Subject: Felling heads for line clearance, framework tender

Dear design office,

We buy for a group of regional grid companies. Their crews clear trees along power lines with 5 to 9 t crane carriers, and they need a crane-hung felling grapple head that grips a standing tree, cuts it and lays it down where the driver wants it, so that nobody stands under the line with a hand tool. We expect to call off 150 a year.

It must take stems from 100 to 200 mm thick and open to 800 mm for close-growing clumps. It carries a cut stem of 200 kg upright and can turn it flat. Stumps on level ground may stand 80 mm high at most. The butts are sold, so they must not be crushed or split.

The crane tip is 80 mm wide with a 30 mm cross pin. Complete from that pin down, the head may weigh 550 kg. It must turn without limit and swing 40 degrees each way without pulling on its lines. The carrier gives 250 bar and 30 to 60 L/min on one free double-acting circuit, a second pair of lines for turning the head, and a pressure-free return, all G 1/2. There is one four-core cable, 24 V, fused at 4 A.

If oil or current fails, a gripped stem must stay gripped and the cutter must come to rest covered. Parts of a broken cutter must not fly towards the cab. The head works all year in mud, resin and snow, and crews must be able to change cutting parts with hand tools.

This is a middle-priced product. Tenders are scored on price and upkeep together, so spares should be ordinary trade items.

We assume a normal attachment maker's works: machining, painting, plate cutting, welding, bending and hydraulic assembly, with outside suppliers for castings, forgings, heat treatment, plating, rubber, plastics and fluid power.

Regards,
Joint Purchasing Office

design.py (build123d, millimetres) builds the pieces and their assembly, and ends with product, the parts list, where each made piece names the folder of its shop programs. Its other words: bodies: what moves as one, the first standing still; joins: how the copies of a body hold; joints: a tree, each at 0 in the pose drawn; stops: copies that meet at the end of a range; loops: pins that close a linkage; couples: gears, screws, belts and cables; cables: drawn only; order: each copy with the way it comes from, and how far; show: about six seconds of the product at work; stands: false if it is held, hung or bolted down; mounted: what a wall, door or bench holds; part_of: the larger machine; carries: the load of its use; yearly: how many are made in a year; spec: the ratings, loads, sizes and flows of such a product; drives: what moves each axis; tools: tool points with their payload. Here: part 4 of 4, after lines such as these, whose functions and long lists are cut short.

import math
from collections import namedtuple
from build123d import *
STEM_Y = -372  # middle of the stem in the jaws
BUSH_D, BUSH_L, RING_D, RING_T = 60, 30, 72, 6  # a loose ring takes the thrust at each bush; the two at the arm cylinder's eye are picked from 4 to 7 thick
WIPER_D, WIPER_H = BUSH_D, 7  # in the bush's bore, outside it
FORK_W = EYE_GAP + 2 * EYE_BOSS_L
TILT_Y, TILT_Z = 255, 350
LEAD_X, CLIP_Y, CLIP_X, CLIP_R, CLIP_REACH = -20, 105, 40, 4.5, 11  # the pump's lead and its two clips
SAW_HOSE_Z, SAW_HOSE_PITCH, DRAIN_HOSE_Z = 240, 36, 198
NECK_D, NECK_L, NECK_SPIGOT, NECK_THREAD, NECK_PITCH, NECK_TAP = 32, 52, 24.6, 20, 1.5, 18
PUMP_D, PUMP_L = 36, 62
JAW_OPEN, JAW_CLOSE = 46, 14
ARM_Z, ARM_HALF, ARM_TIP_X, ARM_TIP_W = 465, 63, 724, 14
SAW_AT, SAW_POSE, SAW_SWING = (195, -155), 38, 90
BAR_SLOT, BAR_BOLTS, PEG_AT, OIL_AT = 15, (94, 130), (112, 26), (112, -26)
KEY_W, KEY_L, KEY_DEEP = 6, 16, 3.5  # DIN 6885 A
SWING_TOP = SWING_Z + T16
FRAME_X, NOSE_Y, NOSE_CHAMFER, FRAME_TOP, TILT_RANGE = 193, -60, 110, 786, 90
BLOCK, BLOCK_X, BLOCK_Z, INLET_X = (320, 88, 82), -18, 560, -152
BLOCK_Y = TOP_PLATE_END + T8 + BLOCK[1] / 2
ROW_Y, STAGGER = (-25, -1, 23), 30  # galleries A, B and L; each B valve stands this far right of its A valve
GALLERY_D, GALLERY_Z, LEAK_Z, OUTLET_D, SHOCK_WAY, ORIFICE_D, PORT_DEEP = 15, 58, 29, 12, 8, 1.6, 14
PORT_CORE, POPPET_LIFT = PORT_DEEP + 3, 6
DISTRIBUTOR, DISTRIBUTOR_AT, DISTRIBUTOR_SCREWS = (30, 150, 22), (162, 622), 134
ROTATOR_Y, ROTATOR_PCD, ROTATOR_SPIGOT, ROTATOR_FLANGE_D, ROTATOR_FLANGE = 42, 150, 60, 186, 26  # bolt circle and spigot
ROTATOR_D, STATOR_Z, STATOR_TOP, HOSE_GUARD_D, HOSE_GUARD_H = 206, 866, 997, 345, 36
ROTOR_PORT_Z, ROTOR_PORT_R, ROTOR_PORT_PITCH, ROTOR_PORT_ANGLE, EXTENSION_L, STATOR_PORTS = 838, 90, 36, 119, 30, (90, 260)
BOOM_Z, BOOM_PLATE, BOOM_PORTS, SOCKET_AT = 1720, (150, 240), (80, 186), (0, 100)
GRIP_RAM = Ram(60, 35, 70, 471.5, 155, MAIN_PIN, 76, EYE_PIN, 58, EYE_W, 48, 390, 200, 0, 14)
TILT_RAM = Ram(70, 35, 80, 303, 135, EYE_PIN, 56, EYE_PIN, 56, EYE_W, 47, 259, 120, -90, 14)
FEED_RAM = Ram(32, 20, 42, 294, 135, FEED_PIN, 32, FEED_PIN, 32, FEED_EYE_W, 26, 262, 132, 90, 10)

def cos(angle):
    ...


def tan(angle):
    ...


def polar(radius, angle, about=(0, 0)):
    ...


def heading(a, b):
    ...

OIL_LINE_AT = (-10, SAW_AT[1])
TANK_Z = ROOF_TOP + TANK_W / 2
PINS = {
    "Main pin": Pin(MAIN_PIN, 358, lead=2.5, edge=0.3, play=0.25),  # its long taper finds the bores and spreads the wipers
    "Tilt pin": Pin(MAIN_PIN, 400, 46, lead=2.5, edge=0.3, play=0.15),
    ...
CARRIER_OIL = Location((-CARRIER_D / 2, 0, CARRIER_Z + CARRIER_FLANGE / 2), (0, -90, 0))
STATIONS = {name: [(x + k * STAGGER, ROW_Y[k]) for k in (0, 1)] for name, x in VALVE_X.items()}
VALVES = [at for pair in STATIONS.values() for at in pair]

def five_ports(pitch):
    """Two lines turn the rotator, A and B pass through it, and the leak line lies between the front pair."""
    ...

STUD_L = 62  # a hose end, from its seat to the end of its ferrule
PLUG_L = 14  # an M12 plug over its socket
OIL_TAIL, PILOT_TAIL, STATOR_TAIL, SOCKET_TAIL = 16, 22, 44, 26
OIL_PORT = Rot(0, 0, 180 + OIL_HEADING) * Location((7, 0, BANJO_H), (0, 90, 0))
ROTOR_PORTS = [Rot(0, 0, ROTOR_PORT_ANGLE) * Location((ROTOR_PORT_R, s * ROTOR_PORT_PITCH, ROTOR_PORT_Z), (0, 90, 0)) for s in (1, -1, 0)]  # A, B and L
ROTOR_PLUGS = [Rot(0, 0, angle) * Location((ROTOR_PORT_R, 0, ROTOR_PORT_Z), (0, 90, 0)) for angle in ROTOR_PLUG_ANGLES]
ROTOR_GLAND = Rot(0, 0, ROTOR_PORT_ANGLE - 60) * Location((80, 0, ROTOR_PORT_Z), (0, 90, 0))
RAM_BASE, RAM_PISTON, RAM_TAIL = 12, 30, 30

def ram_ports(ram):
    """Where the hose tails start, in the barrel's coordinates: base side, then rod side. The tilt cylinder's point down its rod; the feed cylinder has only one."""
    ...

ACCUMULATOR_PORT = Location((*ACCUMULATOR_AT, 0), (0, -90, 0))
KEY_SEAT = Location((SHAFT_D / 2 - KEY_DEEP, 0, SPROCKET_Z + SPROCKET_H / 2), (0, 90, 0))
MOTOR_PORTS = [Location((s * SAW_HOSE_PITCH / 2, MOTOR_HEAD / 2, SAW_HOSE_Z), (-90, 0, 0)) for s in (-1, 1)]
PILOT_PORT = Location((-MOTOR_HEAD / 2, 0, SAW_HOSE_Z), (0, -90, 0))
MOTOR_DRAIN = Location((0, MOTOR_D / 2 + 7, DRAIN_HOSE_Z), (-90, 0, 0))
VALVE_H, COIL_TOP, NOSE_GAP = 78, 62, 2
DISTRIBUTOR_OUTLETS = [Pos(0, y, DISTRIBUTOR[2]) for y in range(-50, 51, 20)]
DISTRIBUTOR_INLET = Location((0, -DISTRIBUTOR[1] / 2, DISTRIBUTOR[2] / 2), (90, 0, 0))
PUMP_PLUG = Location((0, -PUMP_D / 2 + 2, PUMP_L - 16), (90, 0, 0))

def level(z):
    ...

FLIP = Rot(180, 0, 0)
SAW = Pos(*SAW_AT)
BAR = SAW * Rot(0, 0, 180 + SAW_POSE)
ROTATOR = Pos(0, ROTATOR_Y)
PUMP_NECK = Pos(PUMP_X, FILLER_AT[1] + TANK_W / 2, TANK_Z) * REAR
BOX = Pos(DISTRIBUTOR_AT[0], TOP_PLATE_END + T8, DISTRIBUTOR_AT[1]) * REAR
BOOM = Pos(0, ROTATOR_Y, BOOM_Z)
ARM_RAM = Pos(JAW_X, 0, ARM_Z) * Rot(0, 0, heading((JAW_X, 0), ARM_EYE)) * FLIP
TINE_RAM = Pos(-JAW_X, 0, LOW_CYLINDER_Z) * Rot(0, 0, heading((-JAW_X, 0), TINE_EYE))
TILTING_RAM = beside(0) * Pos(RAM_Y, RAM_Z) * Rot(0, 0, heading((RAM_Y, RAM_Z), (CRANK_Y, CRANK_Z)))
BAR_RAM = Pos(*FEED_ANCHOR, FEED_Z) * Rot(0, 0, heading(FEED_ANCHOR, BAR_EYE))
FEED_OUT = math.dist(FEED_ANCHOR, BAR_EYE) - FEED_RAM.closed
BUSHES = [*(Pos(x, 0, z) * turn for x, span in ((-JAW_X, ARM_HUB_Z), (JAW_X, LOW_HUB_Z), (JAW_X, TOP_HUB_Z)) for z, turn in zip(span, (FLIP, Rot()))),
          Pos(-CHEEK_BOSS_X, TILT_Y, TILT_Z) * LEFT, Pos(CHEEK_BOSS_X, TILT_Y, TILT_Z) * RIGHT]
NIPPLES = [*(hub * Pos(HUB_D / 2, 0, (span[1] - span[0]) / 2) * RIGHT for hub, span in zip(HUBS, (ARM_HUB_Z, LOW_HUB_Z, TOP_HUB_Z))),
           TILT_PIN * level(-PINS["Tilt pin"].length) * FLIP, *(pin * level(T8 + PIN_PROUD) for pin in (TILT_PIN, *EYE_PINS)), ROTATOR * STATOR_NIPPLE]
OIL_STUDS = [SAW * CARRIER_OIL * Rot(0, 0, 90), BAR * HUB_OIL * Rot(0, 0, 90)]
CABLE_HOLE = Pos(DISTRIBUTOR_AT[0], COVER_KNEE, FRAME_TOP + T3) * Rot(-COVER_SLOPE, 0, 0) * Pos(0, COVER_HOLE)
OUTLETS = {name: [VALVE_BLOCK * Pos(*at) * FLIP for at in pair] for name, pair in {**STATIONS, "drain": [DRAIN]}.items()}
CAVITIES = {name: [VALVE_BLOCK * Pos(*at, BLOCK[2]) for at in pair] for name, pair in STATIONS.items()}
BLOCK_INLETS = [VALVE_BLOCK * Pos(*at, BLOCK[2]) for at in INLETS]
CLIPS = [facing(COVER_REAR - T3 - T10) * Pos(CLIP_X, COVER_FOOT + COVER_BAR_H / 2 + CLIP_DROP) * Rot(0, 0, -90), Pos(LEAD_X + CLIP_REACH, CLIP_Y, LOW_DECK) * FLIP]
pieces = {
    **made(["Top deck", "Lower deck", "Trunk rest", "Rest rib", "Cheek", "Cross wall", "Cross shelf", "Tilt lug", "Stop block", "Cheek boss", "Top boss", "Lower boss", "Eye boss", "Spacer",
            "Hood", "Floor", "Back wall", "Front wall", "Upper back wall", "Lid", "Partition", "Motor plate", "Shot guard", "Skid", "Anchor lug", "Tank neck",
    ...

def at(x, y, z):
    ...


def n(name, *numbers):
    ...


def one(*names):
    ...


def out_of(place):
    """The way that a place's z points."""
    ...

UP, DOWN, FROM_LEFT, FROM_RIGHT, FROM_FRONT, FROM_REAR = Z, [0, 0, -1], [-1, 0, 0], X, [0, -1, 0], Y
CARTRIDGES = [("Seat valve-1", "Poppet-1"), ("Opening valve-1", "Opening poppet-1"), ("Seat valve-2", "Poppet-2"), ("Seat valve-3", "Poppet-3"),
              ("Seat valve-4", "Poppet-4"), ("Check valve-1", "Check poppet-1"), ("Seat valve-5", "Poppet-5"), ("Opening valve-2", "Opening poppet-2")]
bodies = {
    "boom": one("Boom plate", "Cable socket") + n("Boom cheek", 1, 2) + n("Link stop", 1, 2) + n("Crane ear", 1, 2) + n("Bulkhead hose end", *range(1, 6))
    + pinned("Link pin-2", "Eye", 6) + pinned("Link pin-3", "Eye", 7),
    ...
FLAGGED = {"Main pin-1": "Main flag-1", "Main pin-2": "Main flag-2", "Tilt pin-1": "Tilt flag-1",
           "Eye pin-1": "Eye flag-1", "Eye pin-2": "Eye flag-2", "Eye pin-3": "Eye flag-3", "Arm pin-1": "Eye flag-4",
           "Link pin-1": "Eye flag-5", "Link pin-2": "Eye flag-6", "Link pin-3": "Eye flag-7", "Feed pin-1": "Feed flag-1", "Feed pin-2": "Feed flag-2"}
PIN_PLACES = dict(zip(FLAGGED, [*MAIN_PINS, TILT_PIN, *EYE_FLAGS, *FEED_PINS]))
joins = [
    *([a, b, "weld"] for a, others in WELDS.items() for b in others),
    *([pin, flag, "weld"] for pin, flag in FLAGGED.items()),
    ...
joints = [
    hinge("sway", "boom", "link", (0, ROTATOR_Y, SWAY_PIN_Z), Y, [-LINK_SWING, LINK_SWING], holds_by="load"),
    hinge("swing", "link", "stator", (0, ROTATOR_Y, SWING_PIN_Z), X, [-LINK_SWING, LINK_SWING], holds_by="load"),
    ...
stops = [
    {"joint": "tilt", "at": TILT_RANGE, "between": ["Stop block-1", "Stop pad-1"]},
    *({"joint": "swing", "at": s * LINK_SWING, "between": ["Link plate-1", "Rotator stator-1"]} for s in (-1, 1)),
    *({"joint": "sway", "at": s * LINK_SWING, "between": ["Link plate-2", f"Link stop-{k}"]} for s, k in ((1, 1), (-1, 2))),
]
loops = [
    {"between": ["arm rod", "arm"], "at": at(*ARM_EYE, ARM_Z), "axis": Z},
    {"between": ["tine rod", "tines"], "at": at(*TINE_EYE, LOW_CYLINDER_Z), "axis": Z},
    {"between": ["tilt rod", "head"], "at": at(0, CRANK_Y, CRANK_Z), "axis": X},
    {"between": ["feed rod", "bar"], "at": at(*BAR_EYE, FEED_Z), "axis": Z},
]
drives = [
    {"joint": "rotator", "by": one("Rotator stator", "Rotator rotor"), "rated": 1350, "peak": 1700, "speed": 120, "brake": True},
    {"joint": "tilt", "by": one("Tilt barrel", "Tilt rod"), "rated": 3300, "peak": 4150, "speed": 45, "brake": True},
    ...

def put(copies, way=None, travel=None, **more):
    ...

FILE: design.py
def group(name, *steps):
    return {"group": name, "steps": list(steps)}


def pin_in(pin, **more):
    """The welded pin goes in along its bore, then the screw through its flag."""
    way = out_of(PIN_PLACES[pin])
    step = put(f"@{pin}", **more) if more else put(f"@{pin}", way, PINS[pin[:-2]].length + 10)
    return [step, put(FLAGGED[pin].replace("flag", "flag screw"), way, 25)]


def bushes_in(*numbers):
    return [put(f"{name}-{k}", out_of(BUSHES[k - 1]), travel) for k in numbers for name, travel in (("Bush", BUSH_L + WIPER_H + 5), ("Wiper", 10))]


def nipples_in(*numbers):
    return [put(f"Grease nipple-{k}", out_of(NIPPLES[k - 1]), 12) for k in numbers]


def lug_with_boss(lug, boss, way):
    return group(lug, put(lug), put(boss, way, 45))


def grip_cylinder(name, k, ram):
    return group(name, put([f"Grip barrel-{k}", f"Grip rod-{k}"]), put(f"Accumulator-{k}", out_of(ram * ACCUMULATOR_PORT), 14))


BAR_WAY, ROTOR_WAY = list(BAR.x_axis.direction), out_of(ROTOR_PORTS[0])
FEED_ROD_IN = {"Feed rod-1": list(-FEED_OUT * BAR_RAM.x_axis.direction)}
order = [
    *(group(pin, put(pin), put(flag, out_of(PIN_PLACES[pin]), 20)) for pin, flag in FLAGGED.items()),
    *(lug_with_boss(f"{lug}-{k}", f"Eye boss-{first + k}", way) for lug, first in (("Tilt lug", 2), ("Ram lug", 4)) for k, way in ((1, FROM_RIGHT), (2, FROM_LEFT))),
    *(group(f"Cheek-{k}", put(f"Cheek-{k}"), put(f"Cheek boss-{k}", way, 45), put(f"Stop block-{k}", way, 20)) for k, way in ((1, FROM_LEFT), (2, FROM_RIGHT))),
    group("tank", put("Tank tube-1"), put("Tank end-1", FROM_LEFT, 10), put("Tank end-2", FROM_RIGHT, 10), put("Tank neck-1", UP, 10), put("Tank neck-2", FROM_REAR, 10)),
    group("top deck", put("Top deck-1"), put(n("Top boss", 1, 2), DOWN, 20)),
    group("spine", put("Lower deck-1"), put(n("Lower boss", 1, 2), DOWN, 20), put("Spacer-1", UP, 20), put("Cross wall-1", UP, 20),
          put("@Tilt lug-1", FROM_REAR, 80), put("@Tilt lug-2", FROM_REAR, 80), put("Cross shelf-1", FROM_REAR, 80),
          put("@Cheek-1", UP, 350), put("@Cheek-2", UP, 350), put("Trunk rest-1", UP, 20), put("Rest rib-1", UP, 330), put("@top deck", UP, 60)),
    group("body", put("Floor-1"), put("Back wall-1", UP, 20), put("Anchor lug-1", FROM_FRONT, 180), put("Anchor lug-2", FROM_FRONT, 180), put("Shot guard-1", FROM_RIGHT, 50),
          put("Motor plate-1", UP, 50), put("Hood-1", UP, 180), put("@tank", UP, 20), put("Upper back wall-1", UP, 150), put("Partition-1", UP, 150),
          put("Front wall-1", UP, 150), put("Lid-1", UP, 70), put("@spine", UP, 60)),
    group("saw motor", put("Saw carrier-1"), put("Oil plug-1", UP, 20), put("Oil stud-1", FROM_LEFT, 12), put(one("Motor case", "Motor shaft"), UP, 115), put(n("Motor screw", 1, 2, 3, 4), UP, 130)),
    group("swing arm", put("Swing arm-1"), put("Bar pad-1", DOWN, 20), put("Swing hub-1", UP, 30), put("Feed lug-1", UP, 20), put("Swing bush-1", UP, 55),
          put("Tension peg-1", DOWN, 25), put("Tension screw-1", BAR_WAY, 60), put("Oil stud-2", out_of(OIL_STUDS[1]), 12), put("Oil nipple-1", UP, 15)),
    grip_cylinder("arm cylinder", 1, ARM_RAM),
    group("arm", put("Lower flange-1"), put("Arm hub-1", UP, 40), put("Arm boss-1", UP, 40), put("Arm web-1", UP, 60), put("Upper flange-1", UP, 120), put("Arm boss-2", UP, 60),
          put("Flag pad-1", UP, 60), *bushes_in(1, 2), *nipples_in(1), put("@arm cylinder", list(-ARM_RAM.x_axis.direction), 120), *pin_in("Arm pin-1")),
    grip_cylinder("tine cylinder", 2, TINE_RAM),
    group("upper tine", put("Upper tine-1"), put("Upper tine hub-1", DOWN, 40)),
    group("tines", put("Lower tine-1"), put("Lower tine hub-1", UP, 40), put("Eye boss-1", UP, 30), put("Tine web-1", UP, 130), put("Tine post-1", UP, 20), put("Tine lug-1", UP, 200),
          put("Eye boss-2", UP, 30), put("@upper tine", UP, 100), *bushes_in(3, 4, 5, 6), *nipples_in(2, 3), put("@tine cylinder", list(-TINE_RAM.x_axis.direction), 120),
          *pin_in("Eye pin-1", path=[[0, 0, 95], [-300, 0, 0]]), *nipples_in(6), put("Attachment bolt-3", UP, 25)),
    group("valve block", put("Valve block-1"), put(n("Gallery plug", 1, 2, 3), FROM_LEFT, 15), put(n("Gallery plug", 4, 5, 6), FROM_RIGHT, 15),
          put(n("Shock valve", 1, 2, 3, 4), FROM_REAR, 40), put(n("Orifice disc", 1, 2), UP, 50), *(put(list(pair), UP, 45) for pair in CARTRIDGES), put(n("Large hose end", 1, 2, 3), UP, 20)),
    group("top plate", put("Top plate-1"), put("@Ram lug-1", DOWN, 20), put("@Ram lug-2", DOWN, 20), put("Bulkhead-1", DOWN, 20)),
    group("frame", put("Shell-1"), *(put(n("Leg boss", k) + n("Stop pad", k), way, 20) for k, way in ((1, FROM_RIGHT), (2, FROM_LEFT))),
          put(n("Buffer pad", 1, 2), DOWN, 20), put("Cover bar-1", FROM_REAR, 40), put("@top plate", UP, 260), put("Lead clip-1", FROM_FRONT, 20), put("Clip screw-1", FROM_FRONT, 20),
          put(one("Rotator rotor", "Rotator stator"), UP, 20), put(n("Rotator screw", *range(1, 7)), DOWN, 130),
          *(put(f"Gallery plug-{k}", out_of(plug), 15) for k, plug in enumerate(ROTOR_PLUGS, 7)), *nipples_in(9),
          put("@valve block", FROM_REAR, 130), put(n("Block screw", 1, 2, 3, 4), FROM_FRONT, 30), put(n("Large hose end", 4, 5) + n("Small hose end", *range(1, 8)), DOWN, 20),
          put(one("Tilt barrel", "Tilt rod"), list(TILTING_RAM.x_axis.direction), 300), *pin_in("Eye pin-3", path=[[93, 0, 0], [0, -30, 0], [0, 0, -220], [0, -200, 0]]), *nipples_in(8),
          put("Distributor-1", FROM_REAR, 130), put(n("Distributor screw", 1, 2), FROM_REAR, 100)),
    group("link half", put("Link plate-2"), put("Link sleeve-2", FROM_REAR, 60)),
    group("link", put("Link plate-1"), put("Link sleeve-1", FROM_RIGHT, 60), put("@link half", UP, 120),
          *(put(f"Link bush-{k}", way, 35) for k, way in enumerate((FROM_LEFT, FROM_RIGHT, FROM_FRONT, FROM_REAR), 1))),
    group("adapter", put("Boom plate-1"), put(n("Link stop", 1, 2), DOWN, 20), put("Boom cheek-1", FROM_FRONT, 90), put("Boom cheek-2", FROM_REAR, 90), put(n("Crane ear", 1, 2), UP, 20)),
    put("@body"), *bushes_in(7, 8), put(n("Buffer", 1, 2) + n("Attachment bolt", 1, 2), UP, 25), put("Filler plug-1", UP, 20), put("Oil pump-1", FROM_REAR, 60),
    put(n("Cheek screw", 1, 2, 3), FROM_LEFT, 20), put(n("Cheek screw", 4, 5, 6), FROM_RIGHT, 20),
    put("Line grommet-1", DOWN, 20), put("Line grommet-2", FROM_REAR, 20), put("Lead clip-2", DOWN, 20), put("Clip screw-2", DOWN, 20),
    put(one("Feed barrel", "Feed rod"), FROM_FRONT, 330), *pin_in("Feed pin-1"),
    put("@saw motor", DOWN, 280, aside=FEED_ROD_IN), put(n("Carrier screw", *range(1, 7)), DOWN, 130, aside=FEED_ROD_IN), put(n("Large hose end", 6, 7) + n("Small hose end", 8), FROM_REAR, 120),
    put("@swing arm", path=[[0, 0, -60], [0, -8, 0], [0, 0, -80]], aside=FEED_ROD_IN), put("Thrust washer-1", DOWN, 70), put("Circlip-1", DOWN, 70), *pin_in("Feed pin-2"),
    put("Sprocket shim-1", DOWN, 70), put("Shaft key-1", path=[[KEY_W * c for c in out_of(SAW * KEY_SEAT)], [0, 0, -70]]), put("Drive sprocket-1", DOWN, 70),
    put(one("Guide bar", "Nose sprocket"), path=[[0, 0, -8], [300 * c for c in BAR_WAY]]), put("Saw chain-1", in_place="wound"),
    put(n("Bar collar", 1, 2), DOWN, 60), put("Bar clamp-1", DOWN, 60), put(n("Lock washer", 1, 2), DOWN, 60), put(n("Bar bolt", 1, 2), DOWN, 70),
    put("Chain catcher-1", DOWN, 45), put("Sprocket washer-1", DOWN, 40), put("Sprocket screw-1", DOWN, 50), put("Skid-1", DOWN, 20), put(n("Skid screw", 1, 2, 3, 4), DOWN, 20),
    put("Side cover-1", FROM_RIGHT, 70), put(n("Cover screw", 5, 6, 7, 8), FROM_RIGHT, 70), put("Hose tunnel-1", FROM_REAR, 320), put(n("Cover screw", *range(9, 13)), DOWN, 20),
    put("@arm", path=[[0, -30, 0], [-1000, 0, 0]]), put("@tines", path=[[0, -30, 0], [1000, 0, 0]]), put(n("Thrust ring", 1, 2), FROM_LEFT, 100), put(n("Thrust ring", 3, 4, 5, 6), FROM_RIGHT, 100),
    put("Pin shim-1", FROM_LEFT, 100), put("Pin shim-2", FROM_RIGHT, 100),
    *pin_in("Main pin-1"), *pin_in("Main pin-2"), put("Thrust ring-7", FROM_LEFT, 20), put("Thrust ring-8", FROM_RIGHT, 20),
    put("Pin shim-3", FROM_LEFT, 20), put("Pin shim-4", FROM_RIGHT, 20),
    put("@frame", UP, 380), *pin_in("Tilt pin-1"), put("Pin shim-5", FROM_LEFT, 20), put("Pin circlip-1", FROM_LEFT, 20),
    *pin_in("Eye pin-2", path=[[FORK_W + 0.5, 0, 0], [0, 30, 30], [0, 400, 0]]), *nipples_in(4, 5, 7),
    put("Rear cover-1", [0, 1, 0.1], 200), put(n("Cover screw", 1, 2), UP, 20), put(n("Cover screw", 3, 4), FROM_REAR, 20), put("Cable grommet-1", out_of(CABLE_HOLE), 10),
    put(n("Port extension", 1, 2, 3), ROTOR_WAY, 20), put(n("Large hose end", 8, 9, 10), ROTOR_WAY, 20),
    put("@link", UP, 110), *pin_in("Link pin-1"), put("@adapter", UP, 110), *pin_in("Link pin-2"), put(n("Bulkhead hose end", *range(1, 6)) + one("Cable socket"), DOWN, 40),
    *pin_in("Link pin-3"),
]


def off(place, distance):
    """The point that far out of a port."""
    return tuple((place * level(distance)).position)


def laid(d, *corners):
    """A hose or lead along corners, each (body, point) or (body, point, radius). It flexes in the bend where the body changes."""
    points = [Vector(corner[1]) for corner in corners]
    ways = [(b - a).normalized() for a, b in zip(points, points[1:])]
    through = [(corners[0][0], points[0], ways[0])]
    for k in range(1, len(points) - 1):
        before, (body, _, *given) = corners[k - 1][0], corners[k]
        radius, half = given[0] if given else BEND[d], ways[k - 1].get_angle(ways[k]) / 2
        through.append((before, points[k] - ways[k - 1] * radius * tan(half), ways[k - 1]))
        if body == before:
            through.append((body, points[k] + (ways[k] - ways[k - 1]).normalized() * (radius / cos(half) - radius), (ways[k] + ways[k - 1]).normalized()))
        through.append((body, points[k] + ways[k] * radius * tan(half), ways[k]))
    through.append((corners[-1][0], points[-1], ways[-1]))
    kept = [this for this, following in zip(through, through[1:]) if (following[1] - this[1]).length > 3] + through[-1:]
    return {"d": d, "finish": "black rubber", "through": [[body, at(*point), list(way)] for body, point, way in kept]}


def boom_line(d, port, length, x, y, tail):
    """Hangs in a bow of four arcs from the boom plate to the rotator's top. The bow is turned aside, so that a gripped stem passes it as the rotator turns."""
    start, end = Vector(off(port, length)), Vector(x, ROTATOR_Y + y, STATOR_TOP + HOSE_GUARD_H + tail)
    halfway = (start + end) / 2
    radial = halfway.X, halfway.Y - ROTATOR_Y
    out, bow = math.hypot(*radial), BOOM_BOW[d]
    aside = math.degrees(math.acos((BOW_REACH**2 - out**2 - bow**2) / (2 * out * bow)))
    middle = halfway + Vector(polar(bow, heading((0, 0), radial) - aside))
    through = [("boom", start, DOWN)]
    for a, b, body in ((start, middle, "link"), (middle, end, "stator")):
        chord, quarter = (b - a).normalized(), (b - a) / 4
        slant = Vector(UP) - 2 * chord.Z * chord
        rise = (Vector(DOWN) - slant).normalized() * quarter.length * tan(chord.get_angle(Vector(DOWN)) / 2)
        through += [("link", a + quarter + rise, list(chord)), ("link", (a + b) / 2, list(slant)), ("link", b - quarter - rise, list(chord)), (body, b, DOWN)]
    return {"d": d, "finish": "black rubber", "through": [[body, at(*point), way] for body, point, way in through]}


def along(d, body, *points):
    return laid(d, *((body, point) for point in points))


def from_block(port, d, y, z, x=None):
    """Out of the valve block, back to y and down behind the tilt pin to z, where the slack lies."""
    tip = off(port, STUD_L)
    x = tip[0] if x is None else x
    return ("frame", tip), ("frame", off(port, STUD_L + d + 2)), ("frame", (x, y, TILT_Z + 50)), ("head", (x, y, z))


def into(body, port, tail, reach, on=None):
    return (on or body, off(port, tail + reach)), (body, off(port, tail))


def rotor_line(port, inlet):
    """One quarter bend from the rotator's foot down into the block."""
    reach = (inlet.position - port.position).dot(port.z_axis.direction)
    return along(20, "frame", off(port, EXTENSION_L + STUD_L), off(port, reach), off(inlet, STUD_L + 12), off(inlet, STUD_L))


def tilt_line(outlet, port):
    """A half circle under the bulkhead."""
    start, end = Vector(off(outlet, STUD_L)), Vector(off(port, RAM_TAIL))
    radius = math.hypot(start.X - end.X, start.Y - end.Y) / 2 - 1
    low = start.Z - radius - 2
    return laid(12, ("frame", start), ("frame", (start.X, start.Y, low), radius), ("frame", (end.X, end.Y, low), radius), ("tilt barrel", end))


def coil_lead(k, valve):
    """From the distributor's outlet k up behind the coils, and forward into a valve's plug."""
    socket, (x, y, z) = BOX * DISTRIBUTOR_OUTLETS[k], off(valve, (COIL_TOP + VALVE_H) / 2)
    riser, lane = DISTRIBUTOR_AT[0], BLOCK_Y + ROW_Y[2] + 6 * k
    return along(5, "frame", off(socket, PLUG_L), (riser, lane, socket.position.Z), (riser, lane, z), (x, lane, z), (x, y + 7, z))


def jumper(first, second):
    return along(5, "frame", off(first, VALVE_H), off(first, VALVE_H + 18), off(second, VALVE_H + 18), off(second, VALVE_H))


# Oil: 250 bar, 30 to 60 L/min from the carrier, whose spools set the direction. Two hoses turn the rotator; three pass through it to the block's galleries.
#   A closes the jaws, lowers the tilt and runs the saw; B opens the jaws and raises the tilt; L is the leak line, open to the carrier's tank.
#   Grip: an accumulator on each cylinder follows up 40 cm3 while the valves are shut; the oil that the piston drives out leaves by the opening valve.
#   Tilt: an orifice under each valve sets its speed. While the saw runs, the raising valve is open to the return, so the head gives way to the falling stem.
#   Shock valves, to L and with make-up from it: 270 bar on the closing side of both jaws and the raising side of the tilt, 140 bar on its lowering side.
#   Saw: its return passes a check valve, so B never loads it, and its case drains to L. When its valve shuts, the motor runs down through the check valve
#   in its head, the feed valve vents the bar cylinder to the drain, and the gas takes the bar home.
# Current: 24 V, 4 A fused in the carrier, four cores of 1 mm2, by the socket on the boom plate and the rotator's slip ring to the distributor.
#   core 1, grip: four coils, 3 A;  core 2, tilt: two coils, 1.5 A;  core 3, saw: its coil, the chain oil pump and, by a diode, the raising coil, 1.8 A;  core 4: return.
# One core is live at a time. The carrier's stop button cuts oil and current: all valves shut, the jaws stay closed and the bar goes home. There are no sensors or boards.
# Hoses are compact braid, ISO 11237 R19, in textile burst sleeves where they lie in the open; the bar cylinder's is a DN4 thermoplastic hose.
BEND = {20: 90, 12: 50, 8: 40, 6: 24, 5: 15}  # least bend radius by outside diameter: DN12, DN6, DN4 and the cable, oil line, leads
BOOM_BOW = {20: 190, 8: 200}  # slack for the link's swing and sway: hoses 735 and cable 790 long between their ferrules
BOW_REACH = 285  # from the rotator's axis to the crown of each bow, inside the path of a gripped stem
LOOP_Y, LOOP_Z = TILT_Y + BEND[12], TILT_Z - 45
TINE_PORTS, ARM_PORTS = ([ram * port for port in ram_ports(GRIP_RAM)] for ram in (TINE_RAM, ARM_RAM))
TILT_PORTS, FEED_PORT = [TILTING_RAM * port for port in ram_ports(TILT_RAM)], BAR_RAM * ram_ports(FEED_RAM)[0]
PUMP = PUMP_NECK * level(NECK_L)
OIL_UNION = BAR * Pos(*OIL_AT, SWING_TOP) * OIL_PORT
BOX_INLET, PUMP_OUTLET = BOX * DISTRIBUTOR_INLET, BOX * DISTRIBUTOR_OUTLETS[5]
OIL_TURN = off(PUMP, PUMP_L + OIL_TAIL + 30)
LEAD_TURN, CLIP_AT = off(PUMP_OUTLET, PLUG_L + 49), [(clip * Pos(-CLIP_REACH, 0, CLIP_R)).position for clip in CLIPS]
cables = [
    # boom to rotator
    *(boom_line(20, BOOM * Pos(*top) * FLIP, STUD_L, *foot, STATOR_TAIL) for top, foot in zip(five_ports(BOOM_PORTS), five_ports(STATOR_PORTS))),
    # rotator to valve block
    *(rotor_line(ROTATOR * port, inlet) for port, inlet in zip(ROTOR_PORTS, BLOCK_INLETS)),
    # valve block to the gripper cylinders, under the tilt pin and by the windows of the cross wall; A reaches the rod side of both
    *(laid(12, *from_block(outlet, 12, LOOP_Y + back, LOOP_Z - back), ("head", (x, 195, LOOP_Z - back)), *into("tine barrel", port, RAM_TAIL, reach, "head"))
      for outlet, port, back, x, reach in zip(OUTLETS["tines"], reversed(TINE_PORTS), (0, 20), (-72, -92), (50, 60))),
    *(laid(12, *from_block(outlet, 12, LOOP_Y, LOOP_Z, x), ("head", (x, 195, LOOP_Z)), *into("arm barrel", port, RAM_TAIL, 75, "head"))
      for outlet, port, x in zip(OUTLETS["arm"], reversed(ARM_PORTS), (86, 108))),
    # valve block to the tilt cylinder; A reaches the piston side
    *map(tilt_line, OUTLETS["tilt"], TILT_PORTS),
    # valve block to the saw motor and back from its case, through the tunnel; from its head on to the feed cylinder
    *(laid(20, *from_block(outlet, 20, LOOP_Y + back, SAW_HOSE_Z), *into("head", SAW * port, STUD_L, 40)) for outlet, port, back in zip(OUTLETS["saw"], MOTOR_PORTS, (0, 15))),
    laid(12, *from_block(OUTLETS["drain"][0], 12, LOOP_Y + 35, DRAIN_HOSE_Z), *into("head", SAW * MOTOR_DRAIN, STUD_L, 30)),
    laid(8, ("head", off(SAW * PILOT_PORT, PILOT_TAIL)), ("head", off(SAW * PILOT_PORT, PILOT_TAIL + 35)),
         *into("feed barrel", FEED_PORT, RAM_TAIL, SAW_HOSE_Z - FEED_PORT.position.Z - RAM_TAIL, "head")),
    # chain oil: from the pump to the saw carrier, and from the swing hub to the bar; neither line flexes
    along(6, "head", off(PUMP, PUMP_L + OIL_TAIL), OIL_TURN, (OIL_LINE_AT[0], *OIL_TURN[1:]), (*OIL_LINE_AT, TANK_Z), (*OIL_LINE_AT, CARRIER_OIL.position.Z), off(OIL_STUDS[0], OIL_TAIL)),
    along(6, "bar", off(OIL_STUDS[1], OIL_TAIL), off(OIL_UNION, OIL_TAIL)),
    # four cores, on each side of the slip ring
    boom_line(8, BOOM * Pos(*SOCKET_AT) * FLIP, SOCKET_TAIL, 0, STATOR_PORTS[1] / 2, SOCKET_TAIL),
    along(8, "frame", off(ROTATOR * ROTOR_GLAND, STATOR_TAIL), off(ROTATOR * ROTOR_GLAND, 160), off(CABLE_HOLE, 72), off(CABLE_HOLE, -63), off(BOX_INLET, PLUG_L)),
    # two cores to each coil and to the chain oil pump
    *(coil_lead(k, valve) for k, valve in enumerate((CAVITIES["arm"][1], CAVITIES["saw"][0], *reversed(CAVITIES["tilt"]), CAVITIES["tines"][1]))),
    jumper(*CAVITIES["arm"]), jumper(*CAVITIES["tines"]),
    laid(5, *(("frame", point) for point in (off(PUMP_OUTLET, PLUG_L), LEAD_TURN, (*LEAD_TURN[:2], CLIP_AT[0].Z), (CLIP_X + 40, CLIP_AT[0].Y, CLIP_AT[0].Z), (LEAD_X, CLIP_AT[0].Y, CLIP_AT[0].Z))),
         ("head", (LEAD_X, CLIP_AT[0].Y, CLIP_AT[1].Z), 120), ("head", (LEAD_X, CLIP_Y - 40, CLIP_AT[1].Z)),
         *into("head", PUMP * PUMP_PLUG, PLUG_L - 2, CLIP_AT[1].Z - off(PUMP * PUMP_PLUG, PLUG_L - 2)[2])),
]

product = {
    "name": "Felling grapple head",
    "yearly": 150,
    "pieces": pieces,
    "bodies": bodies,
    "joins": joins,
    "joints": joints,
    "stops": stops,
    "loops": loops,
    "couples": [{"follows": "nose", "drive": "chain", "between": ["Nose sprocket-1", "Drive sprocket-1"], "belt": "Saw chain-1"}],
    "drives": drives,
    # Arm and tines clamp the stem against the teeth of both decks, and all four carry it
    "tools": [{"on": "Top deck-1", "at": at(0, STEM_Y, ARM_Z), "payload_kg": 200}],
    "cables": cables,
    "order": order,
    "show": [
        {"move": {"arm": -JAW_OPEN, "tines": JAW_OPEN, "bar feed": -SAW_POSE, "rotator": -25}, "seconds": 1.2},
        {"move": {"rotator": 0}, "seconds": 0.6},
        {"move": {"arm": 0, "tines": 0}, "seconds": 1},
        {"move": {"bar feed": SAW_SWING - SAW_POSE, "chain": 3600}, "seconds": 1.5, "steady": True},
        {"move": {"bar feed": -SAW_POSE}, "seconds": 0.6},
        {"move": {"rotator": 60, "tilt": TILT_RANGE}, "seconds": 1.5},
        {"move": {"arm": -JAW_OPEN, "tines": JAW_OPEN}, "seconds": 0.8},
    ],
    "carries": [{"on": one("Top deck", "Lower deck"), "newtons": 2000}],
    "stands": False,
    "mounted": ["Link pin-3"],  # the crane tip's cross pin, on which the adapter hangs plumb
    "part_of": "forestry crane",
    "spec": {
        "grams": 410000,
        "volts": 24,
        "mates": [["Bulkhead hose end-1", "G1/2"]],
        "loads": [*({"joint": drive["joint"], "newton_metres": drive["peak"]} for drive in drives[:5]), {"in": "Valve block-1", "bar": 270}],
        "flows": [{"of": "hydraulic oil", "bar": 250, "in": at(*off(BLOCK_INLETS[ROW_Y.index(y)], STUD_L - 4)), "out": at(x, BLOCK_Y + y, BLOCK_Z - STUD_L + 4),
                   "open": {f"valve {k}": POPPET_LIFT}, "shut": {f"valve {k}": 0}, "bore": ORIFICE_D if (x, y) in STATIONS["tilt"] else 4} for k, (x, y) in enumerate(VALVES, 1)],
    },
}
